A rental firm hires out small walking humanoid robots for ball games at schools, fairs and company events. Each robot stands on two legs and has two gripping hands. It takes a ball that is handed to it, lifts it, throws it, and kicks another one across the floor. Visitors who have never used one drive it by remote control for hours, so it falls over many times a day. Between bookings, one technician readies a whole set of robots on a folding table.

The firm already owns battery packs, chargers, mains adapters and a motion editor, and the robot must work with these. It is used indoors, on dry, hard floors, at 10 to 35 °C. Packs are swapped between sessions without tools and charged outside the robot. The robots travel crouched in compartmented cases. The firm and its partners will take 500 robots a year.

| Need | Target or limit |
|---|---|
| Driven axes, as the motion editor expects | 16 |
| Ball held in each hand, arms at full reach | 50 mm, 60 g |
| Kick | while standing on the other foot |
| Height, standing | 400 mm at most |
| Case compartment, robot crouched | 350 high × 320 wide × 180 mm deep |
| Mass with battery | 1.9 kg at most |
| Running time at a mean draw of 25 W | 20 min |
| The firm's pack | 11.1 V, 1.0 Ah, 70 × 35 × 15 mm, XT30 plug |
| The firm's adapter, for table use | 12 V, 5 A |
| Backward fall from standing onto a hard floor | still works, pack unharmed |
| Exchange of any one drive | 30 min, hand tools |

---

**Where sixteen axes go**

The games fix what must move. A hand has to open, and the arm has to swing up and spread, which takes three axes per arm. Ten are left, five per leg: hip roll, hip pitch, knee, ankle pitch and ankle roll. A sixth leg axis, turning the leg about the vertical, would let the robot turn cleanly. It would also leave only two axes per arm, and then either the grip or the spread goes. I keep the arms, so the robot turns by shuffling. The head is fixed.

Sixteen ordinary hobby servos would bring 48 wires to the controller. Bus servos daisy-chain, so each limb needs one three-wire lead, and every drive has the same case, which suits a technician with one box of spares. I take Dynamixel AX-18A units for the legs (1.8 N·m stall) and AX-12A for the arms (1.5 N·m). For lasting load I allow a fifth of stall: 0.36 and 0.30 N·m.

**How long the legs may be**

The hard case is the kick. On one leg the standing knee carries about 1.4 kg. With equal links and the knee bent 40°, its axis lies 72 × sin 20° = 25 mm off the line from hip to ankle, so it holds 1.4 × 9.81 × 0.025 = 0.34 N·m. Using up the 400 mm height limit would allow links of 95 mm, and then the knee needs 0.45 N·m. So both links stay at 72 mm between axes. In the thigh, the hip servo's tail reaches 38.5 mm down and the knee servo's flank 16 mm up, which leaves 12.5 mm between them in the 67 mm of height.

At the standing hip's roll axis, about 0.87 kg of torso and arms acts at 16.5 mm and the 0.40 kg free leg at 48 mm. That makes 0.33 N·m, also close to the limit.

At rest the robot crouches with its knees bent 84°. Each knee then lies 48 mm off the line. Two legs share 1.2 kg at 0.28 N·m each, but one leg alone would need 0.66 N·m. Motions must rise before they lift a foot.

For the arm, the ball sits 160 mm from the shoulder pitch axis: 0.06 × 9.81 × 0.16 = 0.09 N·m. The arm itself, 0.18 kg centred about 85 mm out, adds 0.15. The shoulder holds 0.24 of its 0.30 N·m.

**Forks, and the two joints without**

A link screwed only to a servo's horn puts every sideways blow into the plastic output bearing. So fourteen joints use a fork. One cheek takes four M2 screws on the horn. The other runs on an acetal bush screwed to the pivot at the servo's back (at the ankle roll, to the frame ahead of the pitch servo), with an 8 mm eye on a 7.7 mm journal. At stall each horn screw carries 1.8 / (4 × 0.008) = 56 N, which is 19 MPa of bearing pressure in 1.5 mm sheet.

The two shoulder pitch joints hang on their horns alone, because their servos' backs face each other inside the chest. That is a weak spot in a sideways fall, and it stays open: the blow on the horn must be worked out, and may call for a second bearing.

At the hips, one waist plate takes both roll horns in front and the back plate carries both pivots behind. The two ankle axes cross 30 mm above the floor. To allow that, the roll servo stands behind the pitch servo, and the 60 × 112 mm foot reaches further back than forward.

Each hand has a fixed and a moving finger, both folded into troughs. Two moving fingers would cost gears or another axis in each hand. A 50 mm ball is gripped with the moving finger about 7° open, of the 35° it can reach.

**Thirty-five frames without a die**

There are 17 kinds of sheet frame and 35 pieces per robot. At 500 robots a year, stamping dies for 17 kinds would stand idle most of the time, and milling a fork turns most of a block into chips. I laser-cut and fold 5052-H32 aluminium, 1.5 mm thick and 2 mm in the fingers, then tumble and anodise it. The process asks for inner radii of one thickness, flanges long enough to span the die, and clinch-nut seats 4.8 mm or more from a cut edge.

The bushes (7,000 a year), the spacers and the lead guards are moulded in acetal, because the cheeks slide on them. The controller's case is moulded in ABS.

**Falling backwards on a battery**

The pack would fit between the shoulder drives, but the back plate and the controller close that space, and a swap would need a screwdriver. So it goes outside, low on the back, where a backward fall lands. Its tray is a closed 6063-T6 tube, 45 × 25 × 2 mm, held 10 mm off the back plate's inner face by standoffs. The pack slides in from the side through 3 mm foam, and a hook-and-loop strap shuts both ends.

If the centre of mass drops 130 mm, the fall frees 1.6 × 9.81 × 0.13 = 2 J. Four foam bumpers, 18 × 15 mm each, push back with 4 × 270 mm² × 0.5 MPa = 540 N at a quarter of their 10 mm. I estimate a peak near 0.7 kN. The tube's roof and floor lead it past the cells into the standoffs.

**Leads at the ankle**

Both plugs of the ankle pitch servo lie under the shin's swinging cheek. That cheek therefore stands 3 mm further out than on the other forks, and a guard with a 1 mm roof holds the leads flat beneath it. The cheek passes 0.7 mm above the roof. The leads leave through gates at the rear, and the one from the knee is tied to the roll servo.

Each limb's port has a 3 A resettable fuse, and a 10 A fuse protects the whole. All drives at lasting torque would draw about 7 A, too much for the adapter. Whether the pack's protection board passes it, the firm has yet to say.

**Building and mending**

The chest comes first, with the head and the shoulder drives, then the waist, bridge and back. Legs are built as blocks from the foot up and slid between waist and back. Arms follow, then controller, tray and pack. The leads, laid in along the way, are plugged into the controller last. Machine screws have a nylon patch, since liquid thread lock would crack the ABS. A knee servo comes out after 13 screws and two plugs.

**Check against the brief**

- Axes: met, 16. How the motion editor talks to the controller must still be settled with the firm.
- Ball: the shoulder holds it at full reach, with 0.24 of 0.30 N·m. Balance is to be tested: in the crouch, two balls at arm's length bring the weight to the toes, so the robot must first rise and lean back.
- Kick: to be tested. The knee needs 0.34 of 0.36 N·m at a 40° bend. In a deeper one the torso must lean forward, to keep the weight over the ankle. The motion as programmed bends the knee 44°, which by the same sum takes 0.37, so it must be reset to 35°: 0.32, even at 1.7 kg.
- Standing height: met, about 355 mm over the left shoulder's lead.
- Compartment: met, about 315 × 280 × 145 mm. The left shoulder's lead sets the height; the head reaches 302 mm.
- Mass: met. The design mass is 1.6 kg. My tally of pieces comes nearer 1.7, which would use up the knee's margin at a 40° bend.
- Running time: 11.1 Wh / 25 W = 27 min. The 25 W is an estimate, so to be tested.
- Pack: met, swapped without tools. The hip's lead hangs across the tray's mouth and has to be held aside by hand.
- Adapter: I estimate 3.5 A at most in play, to be tested. Missed if every joint is loaded at once. The controller must therefore measure each motion's peak current on the pack, with a shunt behind the 10 A fuse that isn't in the model yet, and play on the adapter only those that stay under 4 A. At 12 V these can draw a fifth more than on a nearly empty pack at 10 V, which makes 4.8 A. The heaviest motions may then need the pack.
- Backward fall: to be tested. Forward and sideways falls land on bare frames and hands, which need bumpers too, or a sum that shows they stay straight.
- Drive exchange: to be tested on a shoulder pitch drive, for which the tray and back plate must come off.
- Volume: met, with no dies for the frames: 35 × 500 is 17,500 a year, or 70 a working day.

There are no brakes, so the robot sags when switched off. It is not sealed, which dry rooms allow. How hot the drives get in hours of play at 35 °C has to be measured.

design.py (build123d, millimetres) builds the pieces and their assembly, and ends with product, the parts list, where each made piece names the folder of its shop programs. Part 1 of 2:

FILE: design.py
"""Sixteen-axis servo humanoid for ball games, with two grippers, crouching in its rest pose."""

import math
from collections import defaultdict

from build123d import *


# ---------------------------------------------------------------- sizes
T, FINGER_T = 1.5, 2  # sheet of the frames, and of the fingers
BEND_R = T  # every inner radius is one thickness
M2, M2_CLEAR, M3, M3_CLEAR = 2.0, 2.2, 3.0, 3.2
SPARE = 1.8  # holes for the owner's accessories
CLINCH_D = 4.2  # the seat of a self-clinching nut, M2 or M3; its centre stays 4.8 or more from a cut edge
SINK_HOLE, SINK_D = 2.4, 4.5  # for ISO 10642 M2
CORNER = 2.0
CUT = Mode.SUBTRACT

# Bus servo (Dynamixel AX case): z along the output, the body along -y
SERVO_W, NOSE, TAIL = 32, 11.5, 38.5
CORE_W, CORE_TAIL = 24.8, 35
FLANGE, FLANGE_T = 16, 5  # the faces that frames are screwed to
CROWN, CROWN_W, CROWN_TAIL = 19, 20.4, 32.5  # the raised middle of both faces
ROW, STATIONS = 13.5, (6.5, 14.5, 22.5, 30.5)  # M2 nuts along each side
END_X, END_Y = 8, 36  # M2 nuts across the tail
HORN_D, HORN_FACE, HORN_PCD, HORN_SEAT, SHAFT_D = 22, 21, 16, 18.4, 10  # AX horn: four M2 on a 16 mm circle
BOSS_D, BOSS_FACE, BOSS_THREAD = 12, 19.6, 7  # M3 pivot opposite the horn
SOCKET_X, SOCKET_Y = 5.3, 16.5
PLUG_L, PLUG_W, PLUG_H = 9, 3.8, 8  # Molex 5264, 3 ways at 2.5 mm
PLUG_FLOOR, PLUG_GRIP = 8.5, 0.02
SEAM_Z, VENT_D = 8, 10  # the partings of the three-part case, and the round grille in its tail
CASE_SCREWS = [(s * x, y) for x, y in ((9.6, 7.6), (12.6, -35)) for s in (-1, 1)]
WIRE_D, WIRE_R = 1.3, 4  # a bus lead's wires, and their tightest bend

# Frames on the servo
FORK, FORK_SHIFT = 20.5, 0.5  # half the inner width of a fork, and its middle toward the horn
SPAN = FLANGE + 0.1  # half the inner width of a frame that slips over a servo's flanges
EYE_R, EYE_D = 11, 8
EAR_IN, EAR_FROM, EAR_TO = 10.5, 3, 34  # the flange on a servo's row of nuts
HUG, STAND_OFF = 16.5, 19.5  # inner face of a web that lies close by a servo, or leaves room
GRID, NUT_ROW = 8, 7
JOURNAL_D, JOURNAL_L, BUSH_D, BUSH_H, BUSH_FLOOR = 7.7, 2.7, 13, 2.4, 0.8
WASHERS = {M2: (5, 0.3), M3: (7, 0.5)}  # ISO 7089: outside, thickness

# Links
ANKLE_Z, LEG_X = 30, 31.5
SHIN_L, SHIN_BACK = 69, 21  # the knee from the ankle, along and across the shin's lower arm
LEAD_ROOM = 3  # the shin's free cheek stands so much further out, and passes 0.7 over the guard on the ankle's leads
SHIN_FORK = FORK + LEAD_ROOM / 2
TIE_Y, TIE_Z, TIE_W, TIE_T = 35, 13, 2.5, 1  # where the knee's lead is tied, behind and above the ankle and out of the shin's sweep
THIGH_L, THIGH_BACK = 67, 26  # the knee from the hip, along and across the hip servo
HIP_DROP, HIP_X = 42, 16.5
SHOULDER_Y, SHOULDER_Z, SHOULDER_X = -22, 86.5, 35
YOKE_OUT, YOKE_DROP = 22, 18.5
ARM_L = 83
ROLL_BEHIND = STAND_OFF + T + FLANGE  # ankle roll servo behind the pitch axis
PIVOT_FACE = STAND_OFF + T
END_PLAY = FORK - FORK_SHIFT - BOSS_FACE
ANKLE_FORK = (ROLL_BEHIND + HORN_FACE + PIVOT_FACE + END_PLAY) / 2
ANKLE_FORK_Y = ROLL_BEHIND + HORN_FACE - ANKLE_FORK

# Lead guard and knee spacer: x across the servo, y toward its tail, z from its middle to its back
HUB_D, HUB_LIP, HUB_FACE = 14, 0.5, BOSS_FACE + LEAD_ROOM  # the hub sits on the pivot's boss, carries the bush and is the cheek's inward stop
FOLD = PLUG_FLOOR + PLUG_H + WIRE_R  # the middle of a wire that is folded flat out of its plug
GUARD_T, GUARD_ROOF = 1, FOLD + WIRE_D / 2 + 0.15  # its wall, and the underside of its roof
GUARD_HALF, GUARD_NOSE, GUARD_TAIL = 20.5, 9.5, 41.5
GUARD_GATES, GATE_W = [(GUARD_HALF, TIE_Z, 0), (14, -1, -40)], 8  # where the two leads leave it, past the shin's sweep: x, y, way
GUARD_SCREWS = [(-END_X, END_Y), (END_X, END_Y)]

# Foot
FOOT_W, FOOT_L, FOOT_RIM = 60, 112, 7
FOOT_X, FOOT_Y, TOE_CLIP, HEEL_CLIP = 40.5, 9, (10.5, 6), (6, 22)
FOOT_SCREWS = [(u, v) for u in (-6, 6) for v in (-20, 20)]

# Thigh, shin and fingers
THIGH_WEB = (-65.5, -31.5)
THIGH_SCREWS = [(-ROW, -STATIONS[2]), (ROW, -STATIONS[2]), (-END_X, -END_Y), (END_X, -END_Y),
                *[(s - THIGH_BACK, ROW - THIGH_L) for s in STATIONS[1::2]],
                *[(END_Y - THIGH_BACK, v - THIGH_L) for v in (-END_X, END_X)]]
SHIN_WEB_X, SHIN_WEB = 10.5, (44.5, 61)
FIXED_X, FINGER_X, WING_ANGLE, TIP_ANGLE = 19, 24, 50, 28
FIXED_WING, MOVING_WING = (33, 83), (26, 78)
LINK_SCREWS = [(u, v * (ARM_L / 2 - END_Y)) for u in (-END_X, END_X) for v in (-1, 1)]

# Torso: origin between the hip roll axes
CHEST_H = HUG + T  # half the inner height
CHEST_FRONT, CHEST_HALF, DECK_HALF, DECK_REAR = -55, 42.5, 50, 7.5
CHEST_LIP = 8.5  # the front's side edges are turned back
DECK, FLOOR = SHOULDER_Z + CHEST_H + T, SHOULDER_Z - CHEST_H - T  # outer faces
DECK_SCREWS = [(s * SHOULDER_X + u, SHOULDER_Y + STATIONS[2]) for s in (-1, 1) for u in (-NUT_ROW, NUT_ROW)]
FLOOR_SCREWS = [(x, SHOULDER_Y + STATIONS[0]) for x, _ in DECK_SCREWS]
WAIST_Y, BACK_Y = -HORN_FACE, 2 * FORK - HORN_FACE  # inner faces
WAIST_SCREWS = [(x, -29.5) for x in (-30, 0, 30)]
BRIDGE_W, BRIDGE_TOP, BRIDGE_SCREW_Z = 34, 36, 29.3  # wide enough to back the tray's upper standoffs
GYRO_SCREWS = [(0, -11), (0, 11)]
HEAD_HALF, HEAD_FRONT, HEAD_TOP, HEAD_L, HEAD_TILT = 11.5, -41, 137.3, 20, 14
HEAD_SCREWS = [(s * 16.5, y) for s in (-1, 1) for y in (-40, -23)]  # their nuts sit in full sheet, between the deck's windows
EYE_X, EYE_DROP = 7.3, 1.6  # the receiver's screws stand clear of the brow's bend
HIP_RELIEF = 16  # the back's neck: the hip's leads pass 3.5 from its edge with the leg spread
BACK_HALF = 46.5  # the back's flanks, beside the controller's nuts

# Battery: its tray is a closed tube that stands off the back, behind the hips' leads. A backward fall (2 J) lands on its four bumpers,
# which hold the blow to about 0.7 kN; roof and floor lead that past the pack into the standoffs
BATTERY, PAD_T, PAD_W = (70, 15, 35), 3, 15
TRAY, TRAY_WALL, TRAY_R = (BATTERY[0], 25, 45), 2, 1  # stock tube 45 x 25 x 2, as long as the pack: the strap bears on both ends
BUMPER = (18, 10, 15)
STRAP_W, STRAP_T = 10, 2
STANDOFF_L, PACK_Z = 10, 11
PACK_Y = BACK_Y + STANDOFF_L + TRAY[1] / 2
TRAY_SCREWS, DRIVER_D = [(s * x, z) for x, z in ((7.5, -4), (13.5, 27.5)) for s in (-1, 1)], 6
TRAY_Y = BACK_Y + STANDOFF_L + TRAY_WALL  # inner face of the front wall
BALANCE_SOCKET = (11, 4.5, 7)  # JST XH, 4 ways at 2.5 mm

# Controller: x to the right and y up as seen from behind, z away from the back plate
CASE_L, CASE_W, CASE_R, WALL, BASE_H, COVER_H = 76, 66, 4, 2, 7, 10
CASE_Z, CASE_MID = 74.5, -6  # the height of its origin, and its middle from there
CASE_TOP = CASE_MID + CASE_W / 2
FIELD_Y, FIELD_Z = (-19.5, 14), 13  # the cover is sunk to the sockets' rims here, and leaves 3.5 of each plug to pinch
BOARD_L, BOARD_W, BOARD_T = 70, 60, 1.6
BOARD_Z = BASE_H - BOARD_T
CASE_EARS, CASE_EAR_R, CASE_EAR_T = [(s * 41.5, v) for s in (-1, 1) for v in (-15, 17)], 3, 2.5
BACK_NUTS = [(x, CASE_Z + v) for x, v in CASE_EARS]
BOARD_SCREWS, CASE_SCREW_SEAT = [(s * x, y) for x, y in ((17.5, 20.5), (13.5, -32.5)) for s in (-1, 1)], 2
BOARD_POSTS = [(-6.7, -12), (20.3, -11.5)]
BUS_PORTS = [(k * 13.5, -7.2) for k in range(-2, 3)]
SENSOR_PORTS = [(s * 27.5, 10.3 - k * 5.7) for s in (-1, 1) for k in range(3)]
RECEIVER_PORT, FUSE, FUSE_WINDOW = (-20.3, -14.5), (0, -15), (13, 6.4)
SUPPLY_Y, BATTERY_X, JACK_X = -28.5, -23.5, 24.5  # the pins of the XT30 and of the adapter's jack; both open sideways
USB_PLUG, USB_Z = (11, 9), BASE_H + 2  # room for a Mini-B plug's moulding, and its axis
USB_X, SWITCH_X, SWITCH_Y, KNOB_L = 27, -27.5, 21.5, 8  # the switch's knob stands 4.7 out of the case
BUTTONS = [(0, 10.6), (0, -1.2), (-9.6, 4.7), (9.6, 4.7), (-14.5, 11.5), (14.5, 11.5)]  # up, down, left, right, mode, start
LAMPS = [(s * 9.5, y) for s in (-1, 1) for y in (17.6, 19.9, 22.2)]
BUZZER, MICROPHONE = (0, 18.3), (-24, 16)
VENTS = [(k * 4, SUPPLY_Y) for k in range(-2, 3)]
BUS_SOCKET, SENSOR_SOCKET, RECEIVER_SOCKET, BATTERY_SOCKET = (9.9, 4.9, 5.9), (11.9, 4.5, 6), (9.9, 4.5, 6), (10.2, 5.2, 9)
SOCKET_FLOOR, SOCKET_WALL, BATTERY_PINS, BATTERY_GRIP = 1.5, 0.5, 4.1, 7

# Pose: degrees from the upright; -1 is the robot's right, 1 its left
SHIN_LEAN, THIGH_LEAN, TORSO_LEAN, ARM_SWING = 52, 70, 13, 2
ARM_SPREAD, FINGER_OPEN = {-1: 7.5, 1: 6}, {-1: 14, 1: 11}


# ---------------------------------------------------------------- sketch and sheet features
def outline(*corners, mode=Mode.ADD):
    """A polygon in the open sketch; a corner (x, y, r) is rounded."""
    face = Face(Wire.make_polygon([c[:2] for c in corners]))
    for x, y, r in (c for c in corners if len(c) == 3):
        face = face.fillet_2d(r, [face.vertices().sort_by_distance((x, y, 0))[0]])
    add(face, mode=mode)


def flipped(corners, side):
    return [(side * c[0], *c[1:]) for c in corners]


def symmetric(*corners):
    """The right half of an outline, and its mirror image."""
    return [*corners, *flipped(corners, -1)[::-1]]


def paired(*places):
    return [(s * x, y) for x, y in places for s in (-1, 1)]


def holes(d, places):
    with Locations(*places):
        Circle(d / 2, mode=CUT)


def windows(length, width, places, r=0.8, turn=0):
    with Locations(*places):
        RectangleRounded(length, width, r, rotation=turn, mode=CUT)


def tangent(point, side, centre=(0, 0)):
    """Where a line from point touches the round end of a cheek."""
    dx, dy = point[0] - centre[0], point[1] - centre[1]
    a = math.atan2(dy, dx) + side * math.acos(EYE_R / math.hypot(dx, dy))
    return centre[0] + EYE_R * math.cos(a), centre[1] + EYE_R * math.sin(a)


HORN_SCREWS = [(HORN_PCD / 2 * u, HORN_PCD / 2 * v) for u, v in ((1, 0), (0, 1), (-1, 0), (0, -1))]


def horn_holes(x=0, y=0):
    """The eye that takes a horn's four screws, or an idler bush."""
    holes(EYE_D, [(x, y)])
    holes(M2_CLEAR, [(x + u, y + v) for u, v in HORN_SCREWS])


def countersinks(plane, places, t=T):
    """Seats for flush screws, sunk into the face on plane."""
    with Locations(plane):
        with Locations(*places):
            CounterSinkHole(SINK_HOLE / 2, SINK_D / 2, t, 90)


def fold(plane, start, end, angle=90, t=T):
    """Bends the panel on plane up along an edge (metal to its left); gives the flange's plane, y away from the bend."""
    a, b, up = plane.from_local_coords(start), plane.from_local_coords(end), plane.z_dir
    along = (b - a).normalized()
    axis = Axis(a + up * 2 * t, -along) if angle > 0 else Axis(a - up * t, along)
    revolve(Face(Wire.make_polygon([a, b, b + up * t, a + up * t])), axis, abs(angle))
    root = a - along * (a - plane.origin).dot(along)
    return Plane(axis.position + (root - axis.position).rotate(Axis((0, 0, 0), axis.direction), abs(angle)),
                 x_dir=-along, z_dir=up.rotate(Axis((0, 0, 0), axis.direction), abs(angle)))


def web(x, t=T):
    """The plane of a channel's web, whose inner face lies at x; the sketch's x runs along z."""
    return Plane((x + t, 0, 0), x_dir=(0, 0, 1), z_dir=(-1, 0, 0))


def cheeks(half, t=T):
    return Plane.XY.offset(half), Plane.XY.offset(-half - t)


def both_bends(plane, half, span, angle=90, t=T):
    """Bends both long edges of a web; gives the planes of the flanges at -half and +half."""
    return fold(plane, (-half, span[1]), (-half, span[0]), angle, t), fold(plane, (half, span[0]), (half, span[1]), angle, t)


def strip(half, span):
    outline(*symmetric((half, span[0]), (half, span[1])))


def ear(x, y0, y1, stations):
    """The flange that lies on a servo's row of nuts."""
    outline((x - BEND_R, y0), (x - BEND_R, y1), (EAR_IN, y1, CORNER), (EAR_IN, y0, CORNER))
    holes(M2_CLEAR, [(ROW, -s) for s in stations])


# ---------------------------------------------------------------- leg frames
def make_side_bracket():  # web
    half, span = SPAN - BEND_R, (-EAR_TO, -EAR_FROM)
    with BuildPart() as bracket:
        with BuildSketch(web(HUG)):
            outline(*symmetric((half, span[0]), (half, span[1]), (half - 2, span[1] + 2, 1)))
            windows(18, 5, [(0, -STATIONS[1])])
            holes(CLINCH_D, paired(*[(NUT_ROW, -s) for s in STATIONS[::2]]))
        with BuildSketch(*cheeks(SPAN)):
            ear(HUG, *span, STATIONS)
        extrude(amount=T)
        both_bends(web(HUG), half, span)
    return bracket.part


def make_hip_yoke():  # web
    x, span = HIP_DROP - HUG - 2 * T, (-EYE_R, EYE_R)
    with BuildPart() as yoke:
        with BuildSketch(web(x)):
            strip(FORK - BEND_R, span)
            holes(M2_CLEAR, paired((GRID, -NUT_ROW), (GRID, NUT_ROW)))
            holes(EYE_D, [(0, 0)])
        with BuildSketch(*cheeks(FORK)):
            outline((0, -EYE_R), (x - BEND_R, -EYE_R), (x - BEND_R, EYE_R), (0, EYE_R))
            Circle(EYE_R)
            horn_holes()
        extrude(amount=T)
        both_bends(web(x), FORK - BEND_R, span)
    return yoke.part


def make_thigh():
    edge, middle = HUG - BEND_R, sum(THIGH_WEB) / 2
    top, seat = -18.5, -CROWN_TAIL - 0.5
    knee_side, knee_tail, toe = EAR_IN - THIGH_L, CROWN_TAIL + 0.5 - THIGH_BACK, -79
    with BuildPart() as thigh:
        with BuildSketch(web(HUG)):
            strip(SPAN - BEND_R, THIGH_WEB)
            windows(18, 5.4, [(0, middle - 6), (0, middle + 6)])
            holes(SPARE, paired((11.6, middle - 13), (11.6, middle + 13)))
        with BuildSketch(*cheeks(SPAN)):
            outline((edge, THIGH_WEB[0]), (edge, THIGH_WEB[1]), (edge - 1, THIGH_WEB[1]), (edge - 1, THIGH_WEB[1] + T, 0.7),
                    (HUG, THIGH_WEB[1] + 3, 1), (HUG, top, CORNER), (EAR_IN, top, CORNER), (EAR_IN, seat, 0.8),
                    (-EAR_IN, seat, 0.8), (-EAR_IN, top, CORNER), (-HUG, top, CORNER), (-HUG, knee_side, 3),
                    (knee_tail, knee_side, 0.8), (knee_tail, toe, CORNER), (edge - 1.5, toe, CORNER))
            windows(20, 7, [(-1, -45)], r=2)
            holes(M2_CLEAR, THIGH_SCREWS)
        extrude(amount=T)
        both_bends(web(HUG), SPAN - BEND_R, THIGH_WEB)
    return thigh.part


def make_shin():
    edge, knee, crook = SHIN_WEB_X - BEND_R, (-SHIN_BACK, SHIN_L), (-EYE_R, 46)
    low, high, brow = (edge, SHIN_WEB[0]), (edge, SHIN_WEB[1]), (edge - 4, SHIN_WEB[1] + 3)  # the brow stays clear of the knee's lead
    with BuildPart() as shin:
        with BuildSketch(web(SHIN_WEB_X)):
            strip(SHIN_FORK - BEND_R, SHIN_WEB)
            windows(22, 5, [(0, sum(SHIN_WEB) / 2)])
        with BuildSketch(*cheeks(SHIN_FORK)):
            outline(tangent(low, -1), low, high, (*brow, 8), tangent(brow, 1, knee), tangent(crook, -1, knee), (*crook, 12), tangent(crook, 1))
            with Locations((0, 0), knee):
                Circle(EYE_R)
            horn_holes()
            horn_holes(*knee)
            windows(8, 20, [(-0.5, 27)], r=2)
            windows(7, 12, [(-3, 55)], r=2, turn=25)
        extrude(amount=T)
        both_bends(web(SHIN_WEB_X), SHIN_FORK - BEND_R, SHIN_WEB)
    return shin.part


def make_ankle_front():
    half, spans = SPAN - BEND_R, ((-EAR_TO, -21.5), (-15.5, -EAR_FROM))
    with BuildPart() as front:
        with BuildSketch(web(STAND_OFF)):
            outline(*symmetric((half, -EAR_TO), (half, -EAR_FROM), (7, 0, 3), (5, 6.5, 3)))
            windows(9, 4.6, [(0, -18)])
            holes(SPARE, [*paired((GRID, -18), (GRID, -26)), (0, -26)])
            holes(CLINCH_D, [(0, 0)])
        with BuildSketch(*cheeks(SPAN)):
            ear(STAND_OFF, -EAR_TO, -EAR_FROM, STATIONS)
        extrude(amount=T)
        for span in spans:
            both_bends(web(STAND_OFF), half, span)
    return front.part


COUPLER_SCREWS = paired((ROW, -STATIONS[0]), (END_X, -END_Y))


def make_ankle_coupler():
    half, span = SPAN - BEND_R, (-EAR_TO, -11.5)
    with BuildPart() as coupler:
        with BuildSketch(web(STAND_OFF)):
            outline(*symmetric((half - 2, -TAIL - 1, CORNER), (half, span[0]), (half, span[1]), (half - 0.8, span[1]), (half - 0.8, span[1] + T, 0.6),
                               (HUG, span[1] + 2, 1), (HUG, -EAR_FROM, CORNER), (EAR_IN, -EAR_FROM, CORNER), (EAR_IN, -CROWN_TAIL - 0.5, 0.8)))
            holes(M2_CLEAR, COUPLER_SCREWS)
        with BuildSketch(*cheeks(SPAN)):
            ear(STAND_OFF, *span, STATIONS[1:])
        extrude(amount=T)
        both_bends(web(STAND_OFF), half, span)
    return coupler.part


def make_ankle_yoke():
    x, span = ANKLE_Z - 2 * T, (-EYE_R, EYE_R)
    with BuildPart() as yoke:
        with BuildSketch(web(x)):
            strip(ANKLE_FORK - BEND_R, span)
            holes(CLINCH_D, [(v, u) for u, v in FOOT_SCREWS])
            windows(10, 7, paired((9, 0)))
        with BuildSketch(*cheeks(ANKLE_FORK)):
            outline((0, -EYE_R), (x - BEND_R, -EYE_R), (x - BEND_R, EYE_R), (0, EYE_R))
            Circle(EYE_R)
            horn_holes()
            windows(7.5, 10.4, [(16, 0)])
        extrude(amount=T)
        both_bends(web(x), ANKLE_FORK - BEND_R, span)
    return yoke.part


def make_foot():
    x, y = FOOT_W / 2 - T - BEND_R, FOOT_L / 2 - T - BEND_R
    sole = symmetric((x - TOE_CLIP[0], -y), (x, TOE_CLIP[1] - y), (x, y - HEEL_CLIP[1]), (x - HEEL_CLIP[0], y))
    with BuildPart() as foot:
        with BuildSketch():
            outline(*sole)
            with Locations(*paired(*[(12.5, v) for v in (-46, -34.5, 38)])):
                SlotOverall(19.5, 5, mode=CUT)
            windows(7, 9.6, paired((9, -20.5), (9, -4.7), (9, 18.7)), r=T)
            holes(SPARE, [(0, -39), *paired((9, -12.6), (9, 6))])
        extrude(amount=T)
        countersinks(Plane((0, 0, 0), x_dir=(1, 0, 0), z_dir=(0, 0, -1)), paired(*[(FOOT_X - LEG_X + u, FOOT_Y - ANKLE_FORK_Y + v) for u, v in FOOT_SCREWS]))
        for a, b in zip(sole, sole[1:] + sole[:1]):
            gap = (Vector(b) - Vector(a)).normalized() * 0.5
            ends = Vector(a) + gap, Vector(b) - gap
            rim = fold(Plane.XY, *ends)
            u0, u1 = (rim.to_local_coords(p).X for p in ends)
            with BuildSketch(rim):
                outline((u0, 0), (u0, FOOT_RIM - T - BEND_R, 1), (u1, FOOT_RIM - T - BEND_R, 1), (u1, 0))
            extrude(amount=T)
    return foot.part


# ---------------------------------------------------------------- arm frames
def make_shoulder_yoke():
    x, span = YOKE_OUT - T, (YOKE_DROP - 11.5, YOKE_DROP + 10)
    edge, lip_half = x - BEND_R, FORK - BEND_R - T
    brow, chin = (12.5, span[1] + 1.5), (edge - 1, span[0] - 3)
    with BuildPart() as yoke:
        with BuildSketch(web(x)):
            strip(FORK - BEND_R, span)
            horn_holes(0, YOKE_DROP)
        with BuildSketch(*cheeks(FORK)):
            outline(tangent(chin, -1), (*chin, CORNER), (edge, span[0]), (edge, span[1]), (*brow, 3), tangent(brow, 1))
            Circle(EYE_R)
            horn_holes()
            outline((15.6, 10.5, 0.8), (15.6, 24, 0.8), (9, 17.2, 0.8), mode=CUT)
            windows(9, 3, [(8.9, 9.3)], turn=-45)
            holes(SPARE, [(5.2, 17.3), (16.2, 6)])
        extrude(amount=T)
        both_bends(web(x), FORK - BEND_R, span)
        with BuildSketch(fold(web(x), (lip_half, span[1]), (-lip_half, span[1]))):
            outline(*symmetric((lip_half, 0), (lip_half, 3.8, 1)))  # the shortest lip that spans the die
        extrude(amount=T)
    return yoke.part


def make_arm_link():
    with BuildPart() as link:
        with BuildSketch():
            RectangleRounded(24, ARM_L - 2 * CROWN_TAIL - 1, CORNER)
            holes(7, [(0, 0)])
            holes(M2_CLEAR, LINK_SCREWS)
        extrude(amount=T)
    return link.part


def wings(plane, half, span, width, heel_r, toe_r):
    """The two flanks that turn a finger's blade into a trough for the ball."""
    for side, flank in zip((1, -1), both_bends(plane, half, span, WING_ANGLE, FINGER_T)):
        with BuildSketch(flank) as wing:
            outline(*flipped([(span[0], 0), (span[0] + 0.9 * width, width, heel_r), (span[1], width, toe_r), (span[1], 0)], side))
        extrude(wing.sketch, amount=FINGER_T, dir=flank.z_dir)


def make_fixed_finger():
    t, blade = FINGER_T, web(FIXED_X, FINGER_T)
    edge, half, span = FIXED_X - t, SPAN - t, (-27.5, FIXED_WING[0] - t)
    rib = edge - 4.9  # the lowest rib that spans the die
    with BuildPart() as finger:
        with BuildSketch(blade):
            strip(half, (span[0], FIXED_WING[1]))
            with Locations((0, 50), (0, 68)):
                SlotOverall(13, 6, rotation=90, mode=CUT)
        with BuildSketch(*cheeks(SPAN, t)):
            outline((edge, span[0]), (edge, span[1]), (rib, span[1] - 3, 4), (rib, 0, 3), (EAR_IN, -4.5, 3), (EAR_IN, span[0], 3))
            holes(M2_CLEAR, [(ROW, -s) for s in STATIONS[:3]])
        extrude(amount=t)
        both_bends(blade, half, span, t=t)
        wings(blade, half, FIXED_WING, 12.5, 16, 3.5)
    return finger.part


def make_moving_finger():
    t, blade = FINGER_T, web(FINGER_X, FINGER_T)
    edge, half, span = FINGER_X - t, FORK - t, (-6, EYE_R)
    root, tip_half, tip_l = MOVING_WING[1] + t, 15, 14
    with BuildPart() as finger:
        with BuildSketch(blade):
            outline(*symmetric((half, span[0]), (half, MOVING_WING[1]), (tip_half, MOVING_WING[1]), (tip_half, root)))
        with BuildSketch(*cheeks(FORK, t)):
            outline((0, -EYE_R), (edge - 3, -EYE_R, 3), (edge, span[0]), (edge, EYE_R), (0, EYE_R))
            Circle(EYE_R)
            holes(EYE_D, [(0, 0)])
        extrude(amount=t)
        with Locations(*[(u, v, -FORK) for u, v in HORN_SCREWS]):
            Cylinder(M2_CLEAR / 2, 3 * t, mode=CUT)
        both_bends(blade, half, span, t=t)
        wings(blade, half, MOVING_WING, 10.5, 18, 8)
        with BuildSketch(fold(blade, (tip_half, root), (-tip_half, root), TIP_ANGLE, t)):
            outline(*symmetric((tip_half, 0), (tip_half, tip_l, 6)))
        extrude(amount=t)
    return finger.part


# ---------------------------------------------------------------- torso frames
def upright(y):
    """A sheet across the robot, from y toward the front."""
    return Plane.XZ.offset(-y)


def make_chest():
    root, flat, half = CHEST_FRONT + T + BEND_R, CHEST_H - BEND_R, CHEST_HALF - T - BEND_R
    wing, lip = ((half, root), (DECK_HALF, -35, 3)), (SHOULDER_Z - flat + 0.5, SHOULDER_Z + flat - 0.5)
    with BuildPart() as chest:
        with BuildSketch(upright(CHEST_FRONT + T)):
            strip(half, (SHOULDER_Z - flat, SHOULDER_Z + flat))
            with Locations((0, SHOULDER_Z)):
                windows(20, 7.6, paired((15, -8), (15, 8)))
                windows(4.8, 13, paired((33.2, 0)))
                holes(SPARE, paired((37.5, -13.6), (37.5, 13.6), (30, -11.2), (30, 11.2), (17.2, 0), (7.4, 0)))
        with BuildSketch(Plane.XY.offset(DECK - T)):
            outline(*symmetric(*wing, (DECK_HALF, -5, 3), (DECK_HALF - 2.5, DECK_REAR, CORNER)))
            outline(*symmetric((10.7, -44, 1), (10.7, DECK_REAR + 1)), mode=CUT)
            windows(21.5, 7.2, paired((31, -10.8), (31, -29.2)))
            windows(16, 3.6, paired((28.5, -44.8)))
            holes(M2_CLEAR, DECK_SCREWS)
            holes(CLINCH_D, HEAD_SCREWS)
        with BuildSketch(Plane.XY.offset(FLOOR)):
            outline(*symmetric(*wing, (DECK_HALF, FLOOR_SCREWS[0][1] + 3.5, CORNER)))
            windows(9, 11, paired((36, -40.5)))
            holes(M2_CLEAR, FLOOR_SCREWS)
            holes(CLINCH_D, WAIST_SCREWS)
        with BuildSketch(Plane.YZ.offset(CHEST_HALF - T), Plane.YZ.offset(-CHEST_HALF)):
            outline((root, lip[0]), (CHEST_FRONT + CHEST_LIP, lip[0], CORNER), (CHEST_FRONT + CHEST_LIP, lip[1], CORNER), (root, lip[1]))
        extrude(amount=T)
        both_bends(upright(CHEST_FRONT + T), half, lip, -90)
        for s in (-1, 1):
            fold(upright(CHEST_FRONT + T), (s * half, SHOULDER_Z + s * flat), (-s * half, SHOULDER_Z + s * flat), -90)
    return chest.part


def make_waist():
    half, top = 38, FLOOR - T - BEND_R
    with BuildPart() as waist:
        with BuildSketch(upright(WAIST_Y)):
            outline(*symmetric((24.3, -10.7, 3), (27.5, -5.2, 3), (27.5, 29.7, 3),
                               (36, 35.5, CORNER), (36, 48.5, CORNER), (half, 52, CORNER), (half, top)))
            for s in (-1, 1):
                horn_holes(s * HIP_X, 0)
                outline(*flipped([(3.7, 34.1, 0.8), (15.7, 34.1, 2), (24, 38.8, 1), (24, 44.1, 0.8), (3.7, 44.1, 0.8)], s), mode=CUT)
            windows(15.2, 3.9, paired((11.3, 15), (11.3, 24.4)))
            windows(9.6, 8.3, [(0, 1)])
            holes(M2_CLEAR, paired((GRID, BRIDGE_SCREW_Z)))
            holes(SPARE, paired((32.5, 46.3)))
        with BuildSketch(Plane.XY.offset(FLOOR - T)):
            outline(*symmetric((half, -34, CORNER), (half, WAIST_Y - T - BEND_R)))
            holes(M2_CLEAR, WAIST_SCREWS)
        extrude(amount=T)
        fold(upright(WAIST_Y), (half, top), (-half, top))
    return waist.part


def make_back():
    flank, span = SHOULDER_X + SPAN, (SHOULDER_Z - 11.5, SHOULDER_Z + 11.5)
    half, tail = flank - BEND_R, SHOULDER_Y + CROWN_TAIL + 0.5
    with BuildPart() as back:
        with BuildSketch(upright(BACK_Y + T)):
            outline(*symmetric((24.3, -10.7, 3), (27.5, -5.2, 3), (27.5, 4.5, 3), (HIP_RELIEF, HIP_RELIEF, 3), (BACK_HALF, BACK_HALF, 6), (BACK_HALF, 66, 6),
                               (half, span[0]), (half, span[1]), (16, span[1], CORNER), (13, span[1] - 5, CORNER)))
            holes(EYE_D, paired((HIP_X, 0)))
            holes(M2_CLEAR, paired((GRID, BRIDGE_SCREW_Z)))
            holes(CLINCH_D, BACK_NUTS + TRAY_SCREWS)
        with BuildSketch(Plane.YZ.offset(flank), Plane.YZ.offset(-flank - T)):
            outline((BACK_Y - BEND_R, span[0]), (BACK_Y - BEND_R, span[1]), (tail, span[1], CORNER), (tail, span[0], CORNER))
            holes(M2_CLEAR, [(SHOULDER_Y + END_Y, SHOULDER_Z + v) for v in (-END_X, END_X)])
        extrude(amount=T)
        both_bends(upright(BACK_Y + T), half, span)
    return back.part


def make_pelvis_bridge():
    drop, span = BRIDGE_TOP - BRIDGE_SCREW_Z, (-BRIDGE_W / 2, BRIDGE_W / 2)
    x, half = drop - T, FORK - T
    with BuildPart() as bridge:
        with BuildSketch(web(x)):
            strip(half - BEND_R, span)
            holes(CLINCH_D, [(v, u) for u, v in GYRO_SCREWS])
        with BuildSketch(*cheeks(half)):
            outline((x - BEND_R, span[0]), (x - BEND_R, span[1]), (-5, span[1], CORNER), (-5, span[0], CORNER))
            holes(CLINCH_D, [(0, -GRID), (0, GRID)])
        extrude(amount=T)
        both_bends(web(x), half - BEND_R, span)
    return bridge.part


CROWN_PLANE = Plane((0, HEAD_FRONT, HEAD_TOP), x_dir=(1, 0, 0), z_dir=(0, -math.sin(math.radians(HEAD_TILT)), -math.cos(math.radians(HEAD_TILT))))
FACE_PLANE = Plane(CROWN_PLANE.from_local_coords((0, T + BEND_R, T + BEND_R)), x_dir=(1, 0, 0), z_dir=-CROWN_PLANE.y_dir)


def make_head():
    half, span, notch = HEAD_HALF - BEND_R, (-HEAD_L, -T), 2.4
    hem, sole = DECK + T + BEND_R, (-46, -20)
    eaves = [CROWN_PLANE.from_local_coords((0, v, T + BEND_R)) for v in span]
    with BuildPart() as head:
        with BuildSketch(CROWN_PLANE):
            strip(half, (span[0], 0))
        with BuildSketch(FACE_PLANE):
            outline((0, 6.5, 0.7), *symmetric((notch, 0), (half, 0), (10.8, 1), (10.8, 8, 1), (5, 12.6, 1)))
            holes(M2, paired((EYE_X, EYE_DROP)))  # tapped in the sheet: they hold only the 3 g receiver
        with BuildSketch(Plane.YZ.offset(HEAD_HALF), Plane.YZ.offset(-HEAD_HALF - T)):
            outline((sole[0], hem), (sole[1], hem), (sole[1], hem + 3), (eaves[0].Y, eaves[0].Z), (eaves[1].Y, eaves[1].Z), (sole[0], hem + 3))
            windows(8, 12, [(-32, hem + 11)], r=2)
        with BuildSketch(Plane.XY.offset(DECK)):
            for s in (-1, 1):
                outline(*flipped([(HEAD_HALF + T + BEND_R, sole[0]), (20.3, sole[0], CORNER), (20.3, sole[1], CORNER), (HEAD_HALF + T + BEND_R, sole[1])], s))
            holes(M2_CLEAR, HEAD_SCREWS)
        extrude(amount=T)
        both_bends(CROWN_PLANE, half, span)
        fold(CROWN_PLANE, (half, 0), (notch, 0))
        fold(CROWN_PLANE, (-notch, 0), (-half, 0))
        fold(Plane.YZ.offset(HEAD_HALF), (sole[0], hem), (sole[1], hem))
        fold(Plane.YZ.offset(-HEAD_HALF - T), (sole[0], hem), (sole[1], hem), -90)
    return head.part


def make_battery_tray():
    length, depth, height = TRAY
    with BuildPart() as tray:
        with BuildSketch(Plane.YZ):
            with Locations((PACK_Y, PACK_Z)):
                RectangleRounded(depth, height, TRAY_R)
                Rectangle(depth - 2 * TRAY_WALL, height - 2 * TRAY_WALL, mode=CUT)
        extrude(amount=length / 2, both=True)
        with BuildSketch(upright(PACK_Y + depth / 2)):  # screws and driver pass through the rear wall
            with Locations(*TRAY_SCREWS):
                Circle(DRIVER_D / 2)
        extrude(amount=TRAY_WALL, mode=CUT)
        countersinks(Plane((0, TRAY_Y, 0), x_dir=(-1, 0, 0), z_dir=(0, 1, 0)), TRAY_SCREWS, TRAY_WALL)
    return tray.part


# ---------------------------------------------------------------- moulded pieces
def make_idler_bush():
    top = JOURNAL_L + BUSH_H
    with BuildPart() as bush:
        with BuildSketch(Plane.XZ):
            outline((M3_CLEAR / 2, 0), (JOURNAL_D / 2 - 0.3, 0), (JOURNAL_D / 2, 0.3), (JOURNAL_D / 2, JOURNAL_L), (BUSH_D / 2, JOURNAL_L),
                    (BUSH_D / 2 - 0.2, top, 1), (4.6, top), (4.3, JOURNAL_L + BUSH_FLOOR, 0.4), (M3_CLEAR / 2, JOURNAL_L + BUSH_FLOOR))
        revolve(axis=Axis.Z)
    return bush.part


def make_knee_spacer():
    """A hub, cored from below, with a lip that centres it on the pivot's boss."""
    r, seat, lip, core = HUB_D / 2, BOSS_D / 2 + 0.1, BOSS_FACE - HUB_LIP, HUB_FACE - 1.4
    with BuildPart() as spacer:
        with BuildSketch(Plane.XZ):
            outline((M3_CLEAR / 2, BOSS_FACE), (3.4, BOSS_FACE), (3.5, core, 0.4), (4.9, core, 0.4), (5, BOSS_FACE), (seat, BOSS_FACE), (seat + 0.1, lip),
                    (r, lip), (r, BOSS_FACE), (r - 0.1, HUB_FACE, 0.3), (M3_CLEAR / 2, HUB_FACE))
        revolve(axis=Axis.Z)
    return spacer.part


def guard_body(inset):
    """The lead guard's outside, or with inset the room under its roof; the rounded edge lets the cheek ride on."""
    top = GUARD_ROOF + GUARD_T - inset
    with BuildPart() as body:
        with BuildSketch(Plane.XY.offset(BOSS_FACE)):
            outline(*symmetric((7, -GUARD_NOSE, 4), (GUARD_HALF, 6.5, 4), (GUARD_HALF, 27, 4), (12, GUARD_TAIL, 4)))
            offset(amount=-inset)
        extrude(amount=top - BOSS_FACE, taper=3)
        fillet(body.edges().group_by(Axis.Z)[-1], 1.5 - inset)
    return body.part


def make_lead_guard():
    """Roofs both plugs of the ankle pitch servo and holds their leads down; the hub's screw and two more in the servo's tail fix it."""
    base = (Align.CENTER, Align.CENTER, Align.MIN)
    with BuildPart() as guard:
        add(guard_body(0))
        add(guard_body(GUARD_T), mode=CUT)
        with BuildSketch(Plane.XY.offset(BOSS_FACE)):  # gates on both sides, so that it fits either leg
            for s in (-1, 1):
                for x, y, turn in GUARD_GATES:
                    with Locations((s * x, y)):
                        Rectangle(5 * GUARD_T, GATE_W, rotation=s * turn)
        extrude(amount=GUARD_ROOF - BOSS_FACE, taper=3, mode=CUT)
        with Locations((0, 0, GUARD_ROOF)):
            Cylinder(HUB_D / 2 - 1, GUARD_T, align=base, mode=CUT)
        add(make_knee_spacer())
        with Locations(*[(x, y, FLANGE) for x, y in GUARD_SCREWS]):  # feet, in which the screws' heads lie sunk
            Cone(3.1, 3.3, GUARD_ROOF - FLANGE, align=base)
            Cylinder(1.2, T, align=base, mode=CUT)
        fillet([root for face in guard.faces().filter_by_position(Axis.Z, GUARD_ROOF, GUARD_ROOF).filter_by(Plane.XY)
                for wire in face.inner_wires() for root in wire.edges()], 0.3)
        with Locations(*[(x, y, FLANGE + T) for x, y in GUARD_SCREWS]):
            Cone(2.2, 2.35, GUARD_ROOF + GUARD_T - FLANGE - T, align=base, mode=CUT)
    return guard.part


def case_section(z, inset):
    """The controller's outline at height z, drawn in by inset."""
    with BuildSketch(Plane.XY.offset(z)) as section:
        with Locations((0, CASE_MID)):
            RectangleRounded(CASE_L - 2 * inset, CASE_W - 2 * inset, CASE_R - inset)
    return section.sketch


def case_hollow(rim, floor, draft):
    """The inside of a case half, from its rim to its floor."""
    with BuildPart() as hollow:
        extrude(case_section(rim, WALL), amount=floor - rim, taper=draft)
        fillet(hollow.edges().filter_by_position(Axis.Z, floor, floor), WALL / 4)
    return hollow.part


def edge_ports(depth):
    """Notches from the parting for USB, the power switch, the battery and the adapter's jack: x, y, length, width, height."""
    return [(USB_X, CASE_TOP, USB_PLUG[0], depth, USB_Z + USB_PLUG[1] / 2 - BASE_H), (SWITCH_X, CASE_TOP, 7, depth, 4.6),
            (-CASE_L / 2, SUPPLY_Y, depth, BATTERY_SOCKET[0] + 1, BATTERY_SOCKET[1] + 0.6), (CASE_L / 2, SUPPLY_Y, depth, 11.2, COVER_H + 1)]


def make_case_base():
    with BuildPart() as base:
        extrude(case_section(BASE_H, 0), amount=-BASE_H, taper=-1)
        extrude(case_section(BASE_H, WALL / 2 + 0.1), amount=1, taper=3)
        add(case_hollow(BASE_H + 1, WALL, 1), mode=CUT)
        with Locations(*[(x, y, BASE_H) for x, y, *_ in edge_ports(0)]):
            Box(12, 12, 2, align=(Align.CENTER, Align.CENTER, Align.MIN), mode=CUT)
        with BuildSketch(Plane.XY.offset(USB_Z - USB_PLUG[1] / 2)):
            with Locations((USB_X, CASE_TOP)):
                Rectangle(USB_PLUG[0], 3 * WALL)
        extrude(amount=USB_PLUG[1] / 2, taper=-3, mode=CUT)
        with Locations((-CASE_L / 2, SUPPLY_Y, BASE_H)):  # room under the battery's plug
            Box(3 * WALL, BATTERY_SOCKET[0] + 1, 1, mode=CUT)
        with BuildSketch():
            for x, y in CASE_EARS:
                with Locations((x - math.copysign(1, x), y)):
                    RectangleRounded(2 * CASE_EAR_R + 2, 7, 2)
        extrude(amount=CASE_EAR_T)
        with Locations(*[(x, y, WALL) for x, y in BOARD_SCREWS]):
            Cone(3.8, 2.6, BOARD_Z - WALL, align=(Align.CENTER, Align.CENTER, Align.MIN))
        with Locations(*[(x, y, 0) for x, y in BOARD_SCREWS]):
            Cone(2.4, 2.3, CASE_SCREW_SEAT, align=(Align.CENTER, Align.CENTER, Align.MIN), mode=CUT)
            Cylinder(1.25, BASE_H, align=(Align.CENTER, Align.CENTER, Align.MIN), mode=CUT)
        with Locations(*[(x, y, CASE_EAR_T) for x, y in CASE_EARS]):
            Hole(1.2)
        with BuildSketch(Plane.XY.offset(WALL)):  # ribs and posts under the board, where plugs are pushed in
            with Locations(*paired(*[(BOARD_L / 2, y) for y in (-19, -4, 13.5)])):
                Rectangle(3, 1.4)
            with Locations(*BOARD_POSTS):
                Circle(0.9)
        extrude(amount=BOARD_Z - WALL - 0.1, taper=1)
    return base.part


def port_field(wall):
    """The trough across the cover in which its sockets, buttons and fuse lie, widened by wall."""
    (y0, y1), floor, rise, r = (FIELD_Y[0] - wall, FIELD_Y[1] + wall), FIELD_Z - wall, COVER_H, 0.5 + wall
    lean = rise * math.tan(math.radians(5))
    with BuildPart() as field:
        with BuildSketch(Plane.YZ):
            outline((y0, floor, r), (y1, floor, r), (y1 + lean, floor + rise), (y0 - lean, floor + rise))
        extrude(amount=CASE_L, both=True)
    return field.part


def cover_skin():
    with BuildPart() as skin:
        extrude(case_section(BASE_H, 0), amount=COVER_H, taper=3)
        add(port_field(0), mode=CUT)
        fillet(skin.edges().group_by(Axis.Z)[-1], 1.5)
    return skin.part


def make_case_cover():
    top = BASE_H + COVER_H
    with BuildPart() as cover:
        add(cover_skin())
        add(case_hollow(BASE_H, top - WALL, 3) - port_field(WALL), mode=CUT)
        extrude(case_section(BASE_H, WALL / 2), amount=1.2, taper=3, mode=CUT)
        with Locations(*[(x, y, BASE_H) for x, y in BOARD_SCREWS]):
            Cone(2, 2.1, COVER_H - WALL, align=(Align.CENTER, Align.CENTER, Align.MIN))
            Cone(0.9, 0.82, COVER_H - WALL + 0.4, align=(Align.CENTER, Align.CENTER, Align.MIN), mode=CUT)
        with BuildSketch(Plane.XY.offset(FIELD_Z - WALL - 0.1)):
            with Locations(*[(x, y - 1) for x, y in SENSOR_PORTS[1::3]]):
                RectangleRounded(SENSOR_SOCKET[0] + 1, 19, 0.6)
            for size, spots in ((BUS_SOCKET, BUS_PORTS), (RECEIVER_SOCKET, [RECEIVER_PORT])):
                with Locations(*spots):
                    RectangleRounded(size[0] + 0.8, size[1] + 0.8, 0.4)
            with Locations(FUSE):  # the fuse is drawn from its holder through this window
                RectangleRounded(*FUSE_WINDOW, 1)
            with Locations(*BUTTONS):
                Circle(1.7)
        with BuildSketch(Plane.XY.offset(top - WALL - 0.1)):
            with Locations(*LAMPS, (MICROPHONE[0], LAMPS[0][1]), *[(BUZZER[0] + u, BUZZER[1]) for u in (-3, 0, 3)]):
                Circle(0.75)
            with Locations(*VENTS):
                SlotOverall(8, 1.6, rotation=90)
        extrude(amount=WALL + 0.2, mode=CUT)
        for x, y, length, width, height in edge_ports(2 * WALL + 2):
            with BuildSketch(Plane.XY.offset(BASE_H)):
                with Locations((x, y)):
                    Rectangle(length + (25 if height > COVER_H else 0.6), width + 0.6)
            extrude(amount=height, taper=3, mode=CUT)
    return cover.part


def make_controller_board():
    with BuildPart() as board:
        with BuildSketch():
            with Locations((0, CASE_MID)):
                RectangleRounded(BOARD_L, BOARD_W, CORNER)
            holes(2.5, BOARD_SCREWS)
            holes(1.9, [(BATTERY_X, SUPPLY_Y + v) for v in (-2.5, 2.5)])
            holes(1.6, [(JACK_X + 9, SUPPLY_Y)])
            holes(1.5, [(SWITCH_X + u, SWITCH_Y) for u in (-4.1, 4.1)])
        extrude(amount=BOARD_T)
    return board.part


# ---------------------------------------------------------------- bought parts
NUTS = paired(*[(ROW, -s) for s in STATIONS], (END_X, -END_Y))


def plug_section(grip=0):
    """A bus plug's keyed outline."""
    Rectangle(PLUG_L + grip, PLUG_W + grip)
    with Locations((0, PLUG_W / 2)):
        Rectangle(5, 1.2)


def core_corners(grow=0):
    """The outline of a servo between its flanges."""
    core, nose, clip = CORE_W / 2 + grow, NOSE + grow, 4 + 0.6 * grow
    return symmetric((core, -CORE_TAIL - grow, 1 + grow), (core, nose - clip, 2 + grow), (core - clip, nose, 2 + grow))


def make_servo_case():
    half, core = SERVO_W / 2, CORE_W / 2
    with BuildPart() as case:
        with BuildSketch():
            outline(*core_corners())
        extrude(amount=FLANGE, both=True)
        with BuildSketch(Plane.XY.offset(SEAM_Z), Plane.XY.offset(-SEAM_Z)):
            outline(*core_corners(1))
            outline(*core_corners(-0.3), mode=CUT)
        extrude(amount=0.2, both=True, mode=CUT)
        with BuildSketch(upright(0.6 - CORE_TAIL)):  # the grille: a sunk ring round seven holes
            Circle(VENT_D / 2)
            Circle(VENT_D / 2 - 0.6, mode=CUT)
            Circle(0.8)
            with PolarLocations(2.7, 6):
                Circle(0.8)
        extrude(amount=1, mode=CUT)
        with BuildSketch(Plane.XY.offset(FLANGE - FLANGE_T), Plane.XY.offset(-FLANGE)):
            outline(*symmetric((half - 2.5, -TAIL), (half, 2.5 - TAIL), (half, -2.5), (core, 0)))
        extrude(amount=FLANGE_T)
        chamfer([e for e in case.edges().filter_by(Axis.Y) if abs(e.center().X) > half - 0.1 and abs(e.center().Z) > FLANGE - 0.1], 0.6)
        with BuildSketch():  # notches between the nut pockets
            with Locations(*paired(*[(half, -s - GRID / 2) for s in STATIONS[:3]])):
                Rectangle(4, 1.6)
            with Locations((0, -TAIL)):
                Rectangle(8, 4)
        extrude(amount=FLANGE, both=True, mode=CUT)
        with BuildSketch(Plane.XY.offset(FLANGE)):
            outline(*symmetric((CROWN_W / 2, -CROWN_TAIL, 1), (CROWN_W / 2, -6.5)))
            Circle(HORN_D / 2 + 0.4, mode=CUT)
        with BuildSketch(Plane.XY.offset(-CROWN)):
            outline(*symmetric((CROWN_W / 2, -CROWN_TAIL, 1), (CROWN_W / 2, -SOCKET_Y - 3.5)))
            outline(*symmetric((CROWN_W / 2, 3.5 - SOCKET_Y), (CROWN_W / 2, 3, 3), (5, 8, 3)))
        extrude(amount=CROWN - FLANGE)
        with Locations((0, 0, -BOSS_FACE)):
            Cylinder(BOSS_D / 2, 1, align=(Align.CENTER, Align.CENTER, Align.MIN))
            Cylinder(M3 / 2, BOSS_THREAD, align=(Align.CENTER, Align.CENTER, Align.MIN), mode=CUT)
        with BuildSketch(Plane.XY.offset(CROWN - 0.3)):  # field for the type plate
            with Locations((0, -21.5)):
                Rectangle(16, 7)
        with BuildSketch(Plane.XY.offset(FLANGE - 7)):
            Circle(SHAFT_D / 2)
        with BuildSketch(Plane.XY.offset(FLANGE - 1)):  # sunk case screws
            with Locations(*CASE_SCREWS):
                Circle(1.6)
                Circle(1.3, mode=CUT)
                Rectangle(1.6, 0.4)
                Rectangle(0.4, 1.6)
        extrude(amount=7, mode=CUT)
        with BuildSketch(Plane.XY.offset(-CROWN)):  # on the back: field for the address label, and the lamp's window
            with Locations((0, -28.5)):
                Rectangle(8, 6)
            with Locations((0, -23)):
                RectangleRounded(4, 1.6, 0.5)
        extrude(amount=0.3, mode=CUT)
        with BuildSketch():
            with Locations(*NUTS):
                Circle(M2 / 2)
        extrude(amount=FLANGE, both=True, mode=CUT)
        with BuildSketch(Plane.XY.offset(-PLUG_FLOOR)):
            with Locations(*paired((SOCKET_X, -SOCKET_Y))):
                plug_section()
        extrude(amount=-PLUG_H, mode=CUT)
    return case.part


def make_servo_horn():  # output gear and splined horn in one piece
    root, under = FLANGE - 6.8, FLANGE + 0.2
    with BuildPart() as horn:
        with BuildSketch(Plane.XZ):
            outline((0, root), (SHAFT_D / 2 - 0.05, root), (SHAFT_D / 2 - 0.05, under), (HORN_D / 2, under),
                    (HORN_D / 2, HORN_FACE - 0.4), (HORN_D / 2 - 0.4, HORN_FACE),
                    (3.7, HORN_FACE), (3.7, HORN_SEAT), (M3 / 2, HORN_SEAT), (M3 / 2, root + 1), (0, root + 1))
        revolve(axis=Axis.Z)
        with Locations(*[(u, v, HORN_FACE) for u, v in HORN_SCREWS]):
            Hole(M2 / 2)
    return horn.part


def make_screw(d, length):
    """ISO 7045 pan head, cross recess."""
    r, h, top = {2: (2, 1.6, 1.2), 2.2: (2.1, 1.8, 1.4), 3: (2.8, 2.4, 1.6)}[d]
    with BuildPart() as screw:
        with BuildSketch(Plane.XZ):
            outline((0, -length), (0.38 * d, -length), (d / 2, 0.12 * d - length), (d / 2, 0), (r, 0), (r, 0.45 * h), (top, h), (0, h))
        revolve(axis=Axis.Z)
        with BuildSketch(Plane.XY.offset(h)):
            Rectangle(d, d / 4)
            Rectangle(d / 4, d)
        extrude(amount=-h / 2, mode=CUT)
    return screw.part


def make_flush_screw():
    """ISO 10642 M2 x 5."""
    length, head = 5, (SINK_D - M2) / 2
    with BuildPart() as screw:
        with BuildSketch(Plane.XZ):
            outline((0, -length), (0.8, -length), (M2 / 2, 0.2 - length), (M2 / 2, -head), (SINK_D / 2, 0), (0, 0))
        revolve(axis=Axis.Z)
        with BuildSketch():
            RegularPolygon(0.65, 6, major_radius=False)
        extrude(amount=-0.8, mode=CUT)
    return screw.part


def make_washer(d):
    outside, thickness = WASHERS[d]
    with BuildPart() as washer:
        with BuildSketch():
            Circle(outside / 2)
            holes(d + 0.2, [(0, 0)])
        extrude(amount=thickness)
    return washer.part


def make_standoff():
    with BuildPart() as standoff:
        with BuildSketch():
            Circle(CLINCH_D / 2)
            holes(M2, [(0, 0)])
        extrude(amount=-STANDOFF_L)
    return standoff.part

def make_clinch_nut(d):
    with BuildPart() as nut:
        with BuildSketch(Plane.XZ):
            outline((d / 2, -0.9), (CLINCH_D / 2, -0.9), (CLINCH_D / 2, 0), (3.15, 0), (3.15, 1.5), (d / 2, 1.5))
        revolve(axis=Axis.Z)
    return nut.part


def make_bus_plug():
    with BuildPart() as plug:
        with BuildSketch():
            plug_section(PLUG_GRIP)
        extrude(amount=PLUG_H)
        with Locations(*[(x, 0, PLUG_H) for x in (-2.5, 0, 2.5)]):
            Box(1.8, 1.8, 2, mode=CUT)
    return plug.part


def make_bus_socket():
    """Molex SPOX 5267, 3 ways."""
    with BuildPart() as socket:
        Box(*BUS_SOCKET, align=(Align.CENTER, Align.CENTER, Align.MIN))
        with BuildSketch(Plane.XY.offset(SOCKET_FLOOR)):
            plug_section()
        extrude(amount=PLUG_H, mode=CUT)
    return socket.part


def keyed_section(size, grip=0):
    """The keyed outline of the plug that goes into a socket of that size."""
    length, width = size[0] - 2 * SOCKET_WALL + grip, size[1] - 2 * SOCKET_WALL + grip
    outline(*symmetric((length / 2 - 1, -width / 2), (length / 2, 1 - width / 2), (length / 2, width / 2)))


def make_socket(size):
    """A JST PH or XT30 socket."""
    with BuildPart() as socket:
        Box(*size, align=(Align.CENTER, Align.CENTER, Align.MIN))
        with BuildSketch(Plane.XY.offset(SOCKET_FLOOR)):
            keyed_section(size)
        extrude(amount=size[2], mode=CUT)
    return socket.part


def make_plug(size):
    with BuildPart() as plug:
        with BuildSketch():
            keyed_section(size, PLUG_GRIP)
        extrude(amount=size[2] + 2)
    return plug.part


def make_battery_plug():
    """XT30U: its nose, and the body that the fingers hold."""
    nose = BATTERY_SOCKET[2] - SOCKET_FLOOR
    with BuildPart() as plug:
        with BuildSketch():
            keyed_section(BATTERY_SOCKET, PLUG_GRIP)
        extrude(amount=nose)
        with BuildSketch(Plane.XY.offset(nose)):
            RectangleRounded(*BATTERY_SOCKET[:2], 1)
        extrude(amount=BATTERY_GRIP)
    return plug.part


def make_button():  # body and plunger in one piece
    with BuildPart() as button:
        Box(4.5, 4.5, 3, align=(Align.CENTER, Align.CENTER, Align.MIN))
        Cylinder(1.25, FIELD_Z - BASE_H + 1, align=(Align.CENTER, Align.CENTER, Align.MIN))
        chamfer(button.edges().sort_by(Axis.Z)[-1], 0.3)
    return button.part


def make_power_switch():  # body and slider in one piece
    with BuildPart() as switch:
        Box(8.6, 4.4, 4.5, align=(Align.CENTER, Align.CENTER, Align.MIN))
        with Locations((1, 2.2 + KNOB_L / 2, 2.4)):
            Box(2, KNOB_L, 2)
    return switch.part


def make_battery():
    width, height, depth = BALANCE_SOCKET
    with BuildPart() as battery:
        Box(*BATTERY)
        fillet(battery.edges().filter_by(Axis.X), 2)
        with BuildSketch(Plane.YZ.offset(-BATTERY[0] / 2)):  # the charger's socket: the pack's ends and both taps between its cells
            Rectangle(height, width)
            with GridLocations(1, 2.5, 1, 4):
                Rectangle(0.6, 0.6, mode=CUT)
        extrude(amount=depth, mode=CUT)
    return battery.part


def make_strap():
    """Lengthwise round the tray, between its standoffs and between its bumpers: it shuts both ends."""
    with BuildPart() as strap:
        with BuildSketch():
            RectangleRounded(TRAY[0] + 2 * STRAP_T, TRAY[1] + 2 * STRAP_T, STRAP_T)
            Rectangle(*TRAY[:2], mode=CUT)
        extrude(amount=STRAP_W / 2, both=True)
    return strap.part


def make_battery_pad():
    """Lines one mouth of the tray all round."""
    with BuildPart() as pad:
        with BuildSketch(Plane.YZ):
            RectangleRounded(BATTERY[1] + 2 * PAD_T, BATTERY[2] + 2 * PAD_T, 1)
            Rectangle(*BATTERY[1:], mode=CUT)
        extrude(amount=PAD_W / 2, both=True)
    return pad.part


def make_tray_bumper():
    with BuildPart() as bumper:
        Box(*BUMPER)
    return bumper.part


def make_lead_tie():
    """Round a servo, with the three wires of a lead under it on one flank."""
    lead_half = 1.5 * WIRE_D + 0.3
    with BuildPart() as tie:
        with BuildSketch():
            for grow, mode in ((TIE_T, Mode.ADD), (0, CUT)):
                tail, *rest = core_corners(grow)
                outline(tail, *[(CORE_W / 2 + WIRE_D + grow, v - TIE_Z) for v in (-lead_half, lead_half)], *rest, mode=mode)
        extrude(amount=TIE_W / 2, both=True)
        with Locations((0, -CORE_TAIL, 0)):  # its ratchet head
            Box(4.5, 3.5, 4.5, align=(Align.CENTER, Align.MAX, Align.CENTER))
    return tie.part


def make_gyro():
    with BuildPart() as gyro:
        with BuildSketch():
            RectangleRounded(9, 29, 3)
            holes(M2_CLEAR, GYRO_SCREWS)
        extrude(amount=2)
        Box(22, 16, 9, align=(Align.CENTER, Align.CENTER, Align.MIN))
    return gyro.part


def make_receiver():
    with BuildPart() as receiver:
        with BuildSketch():
            outline(*symmetric((3.5, 2), (3.5, 0.1), (9.6, 0.1, 0.5), (9.6, 7, 1)))
            holes(M2_CLEAR, paired((EYE_X, EYE_DROP)))
        extrude(amount=T)
        with Locations((0, 2, 0)):
            Box(9.4, 15.5, 7, align=(Align.CENTER, Align.MIN, Align.MIN))
    return receiver.part


# ---------------------------------------------------------------- where everything goes
X, Y, Z, ORIGIN = Vector(1, 0, 0), Vector(0, 1, 0), Vector(0, 0, 1), Vector(0, 0, 0)
SIDES = {-1: "right", 1: "left"}

ankle_at = Pos(0, 0, ANKLE_Z)
shin_at = ankle_at * Rot(SHIN_LEAN, 0, 0)
knee_at = shin_at * Pos(0, SHIN_BACK, SHIN_L)
thigh_at = knee_at * Rot(-SHIN_LEAN - THIGH_LEAN, 0, 0) * Pos(0, -THIGH_BACK, THIGH_L)
hip_at = thigh_at * Rot(THIGH_LEAN + TORSO_LEAN, 0, 0)
torso_at = hip_at * Pos(0, 0, HIP_DROP)
shoulder_at = torso_at * Pos(0, SHOULDER_Y, SHOULDER_Z) * Rot(ARM_SWING, 0, 0)
roll_at = {s: shoulder_at * Pos(s * (SHOULDER_X + HORN_FACE + YOKE_OUT), 0, -YOKE_DROP) for s in SIDES}
arm_at = {s: roll_at[s] * Rot(0, -s * ARM_SPREAD[s], 0) for s in SIDES}
finger_at = {s: arm_at[s] * Pos(0, 0, -ARM_L) * Rot(0, -s * FINGER_OPEN[s], 0) for s in SIDES}

# Machine screws are bought with a locking patch: a liquid lock would crack the controller's ABS.
FRAME_SCREW, NUT_SCREW, SHORT_SCREW, FLUSH_SCREW, HORN_SCREW, IDLER_SCREW, PIVOT_SCREW, SHIN_SCREW = (
    f"{kind} screw, nylon patch" for kind in ("Frame", "Nut", "Short", "Flush", "Horn", "Idler", "Pivot", "Shin"))

places, bodies = defaultdict(list), {"torso": []}
joins, joints, drives, order, servos = [], [], [], [], {}


def on(link, origin, x, y):
    """A place on a link, with the piece's x and y along the given ways."""
    return link * Location(Plane(origin, x_dir=x, z_dir=x.cross(y)))


def point(place, at=ORIGIN):
    return [round(v, 4) for v in (place * Pos(at)).position]


def way(place, along):
    return [round(v, 6) for v in (place * Pos(along)).position - place.position]


def put(piece, place, body):
    places[piece].append(place)
    bodies.setdefault(body, []).append(name := f"{piece}-{len(places[piece])}")
    return name


def step(copies, place=None, along=None, travel=60):
    copies = [copies] if isinstance(copies, str) else copies
    return {"put": copies, "from": way(place, along), "travel": travel} if place else {"put": copies}


def group(name, *steps):
    order.append({"group": name, "steps": list(steps)})
    return "@" + name


def screws(place, spots, z, body, piece=FRAME_SCREW, up=1):
    """Screws (or nuts, washers, bushes) that bear at height z of place, from above or below."""
    turn = Rot(0 if up > 0 else 180, 0, 0)
    return step([put(piece, place * Pos(u, v, z) * turn, body) for u, v in spots], place, Z * up, 12)


def ear_screws(place, spots, body, t=T):
    return [screws(place, spots, up * (SPAN + t), body, up=up) for up in (1, -1)]


def clinch(frame, place, spots, z, body, up=1, piece="Frame nut"):
    """Presses nuts into the anodised frame; their bodies stand on height z of place."""
    nuts = screws(place, spots, z, body, piece, up)
    joins.extend([nut, frame, "press"] for nut in nuts["put"])  # clinched: the sheet flows into the nut's undercut
    return nuts


def idler(place, body, screw=IDLER_SCREW):
    """Bush, washer and screw of a fork's free cheek; place lies on the pivot's face, z outward."""
    seat = JOURNAL_L + BUSH_FLOOR
    return [screws(place, [(0, 0)], z, body, piece) for piece, z in (("Idler bush", 0), ("Idler washer", seat), (screw, seat + WASHERS[M3][1]))]
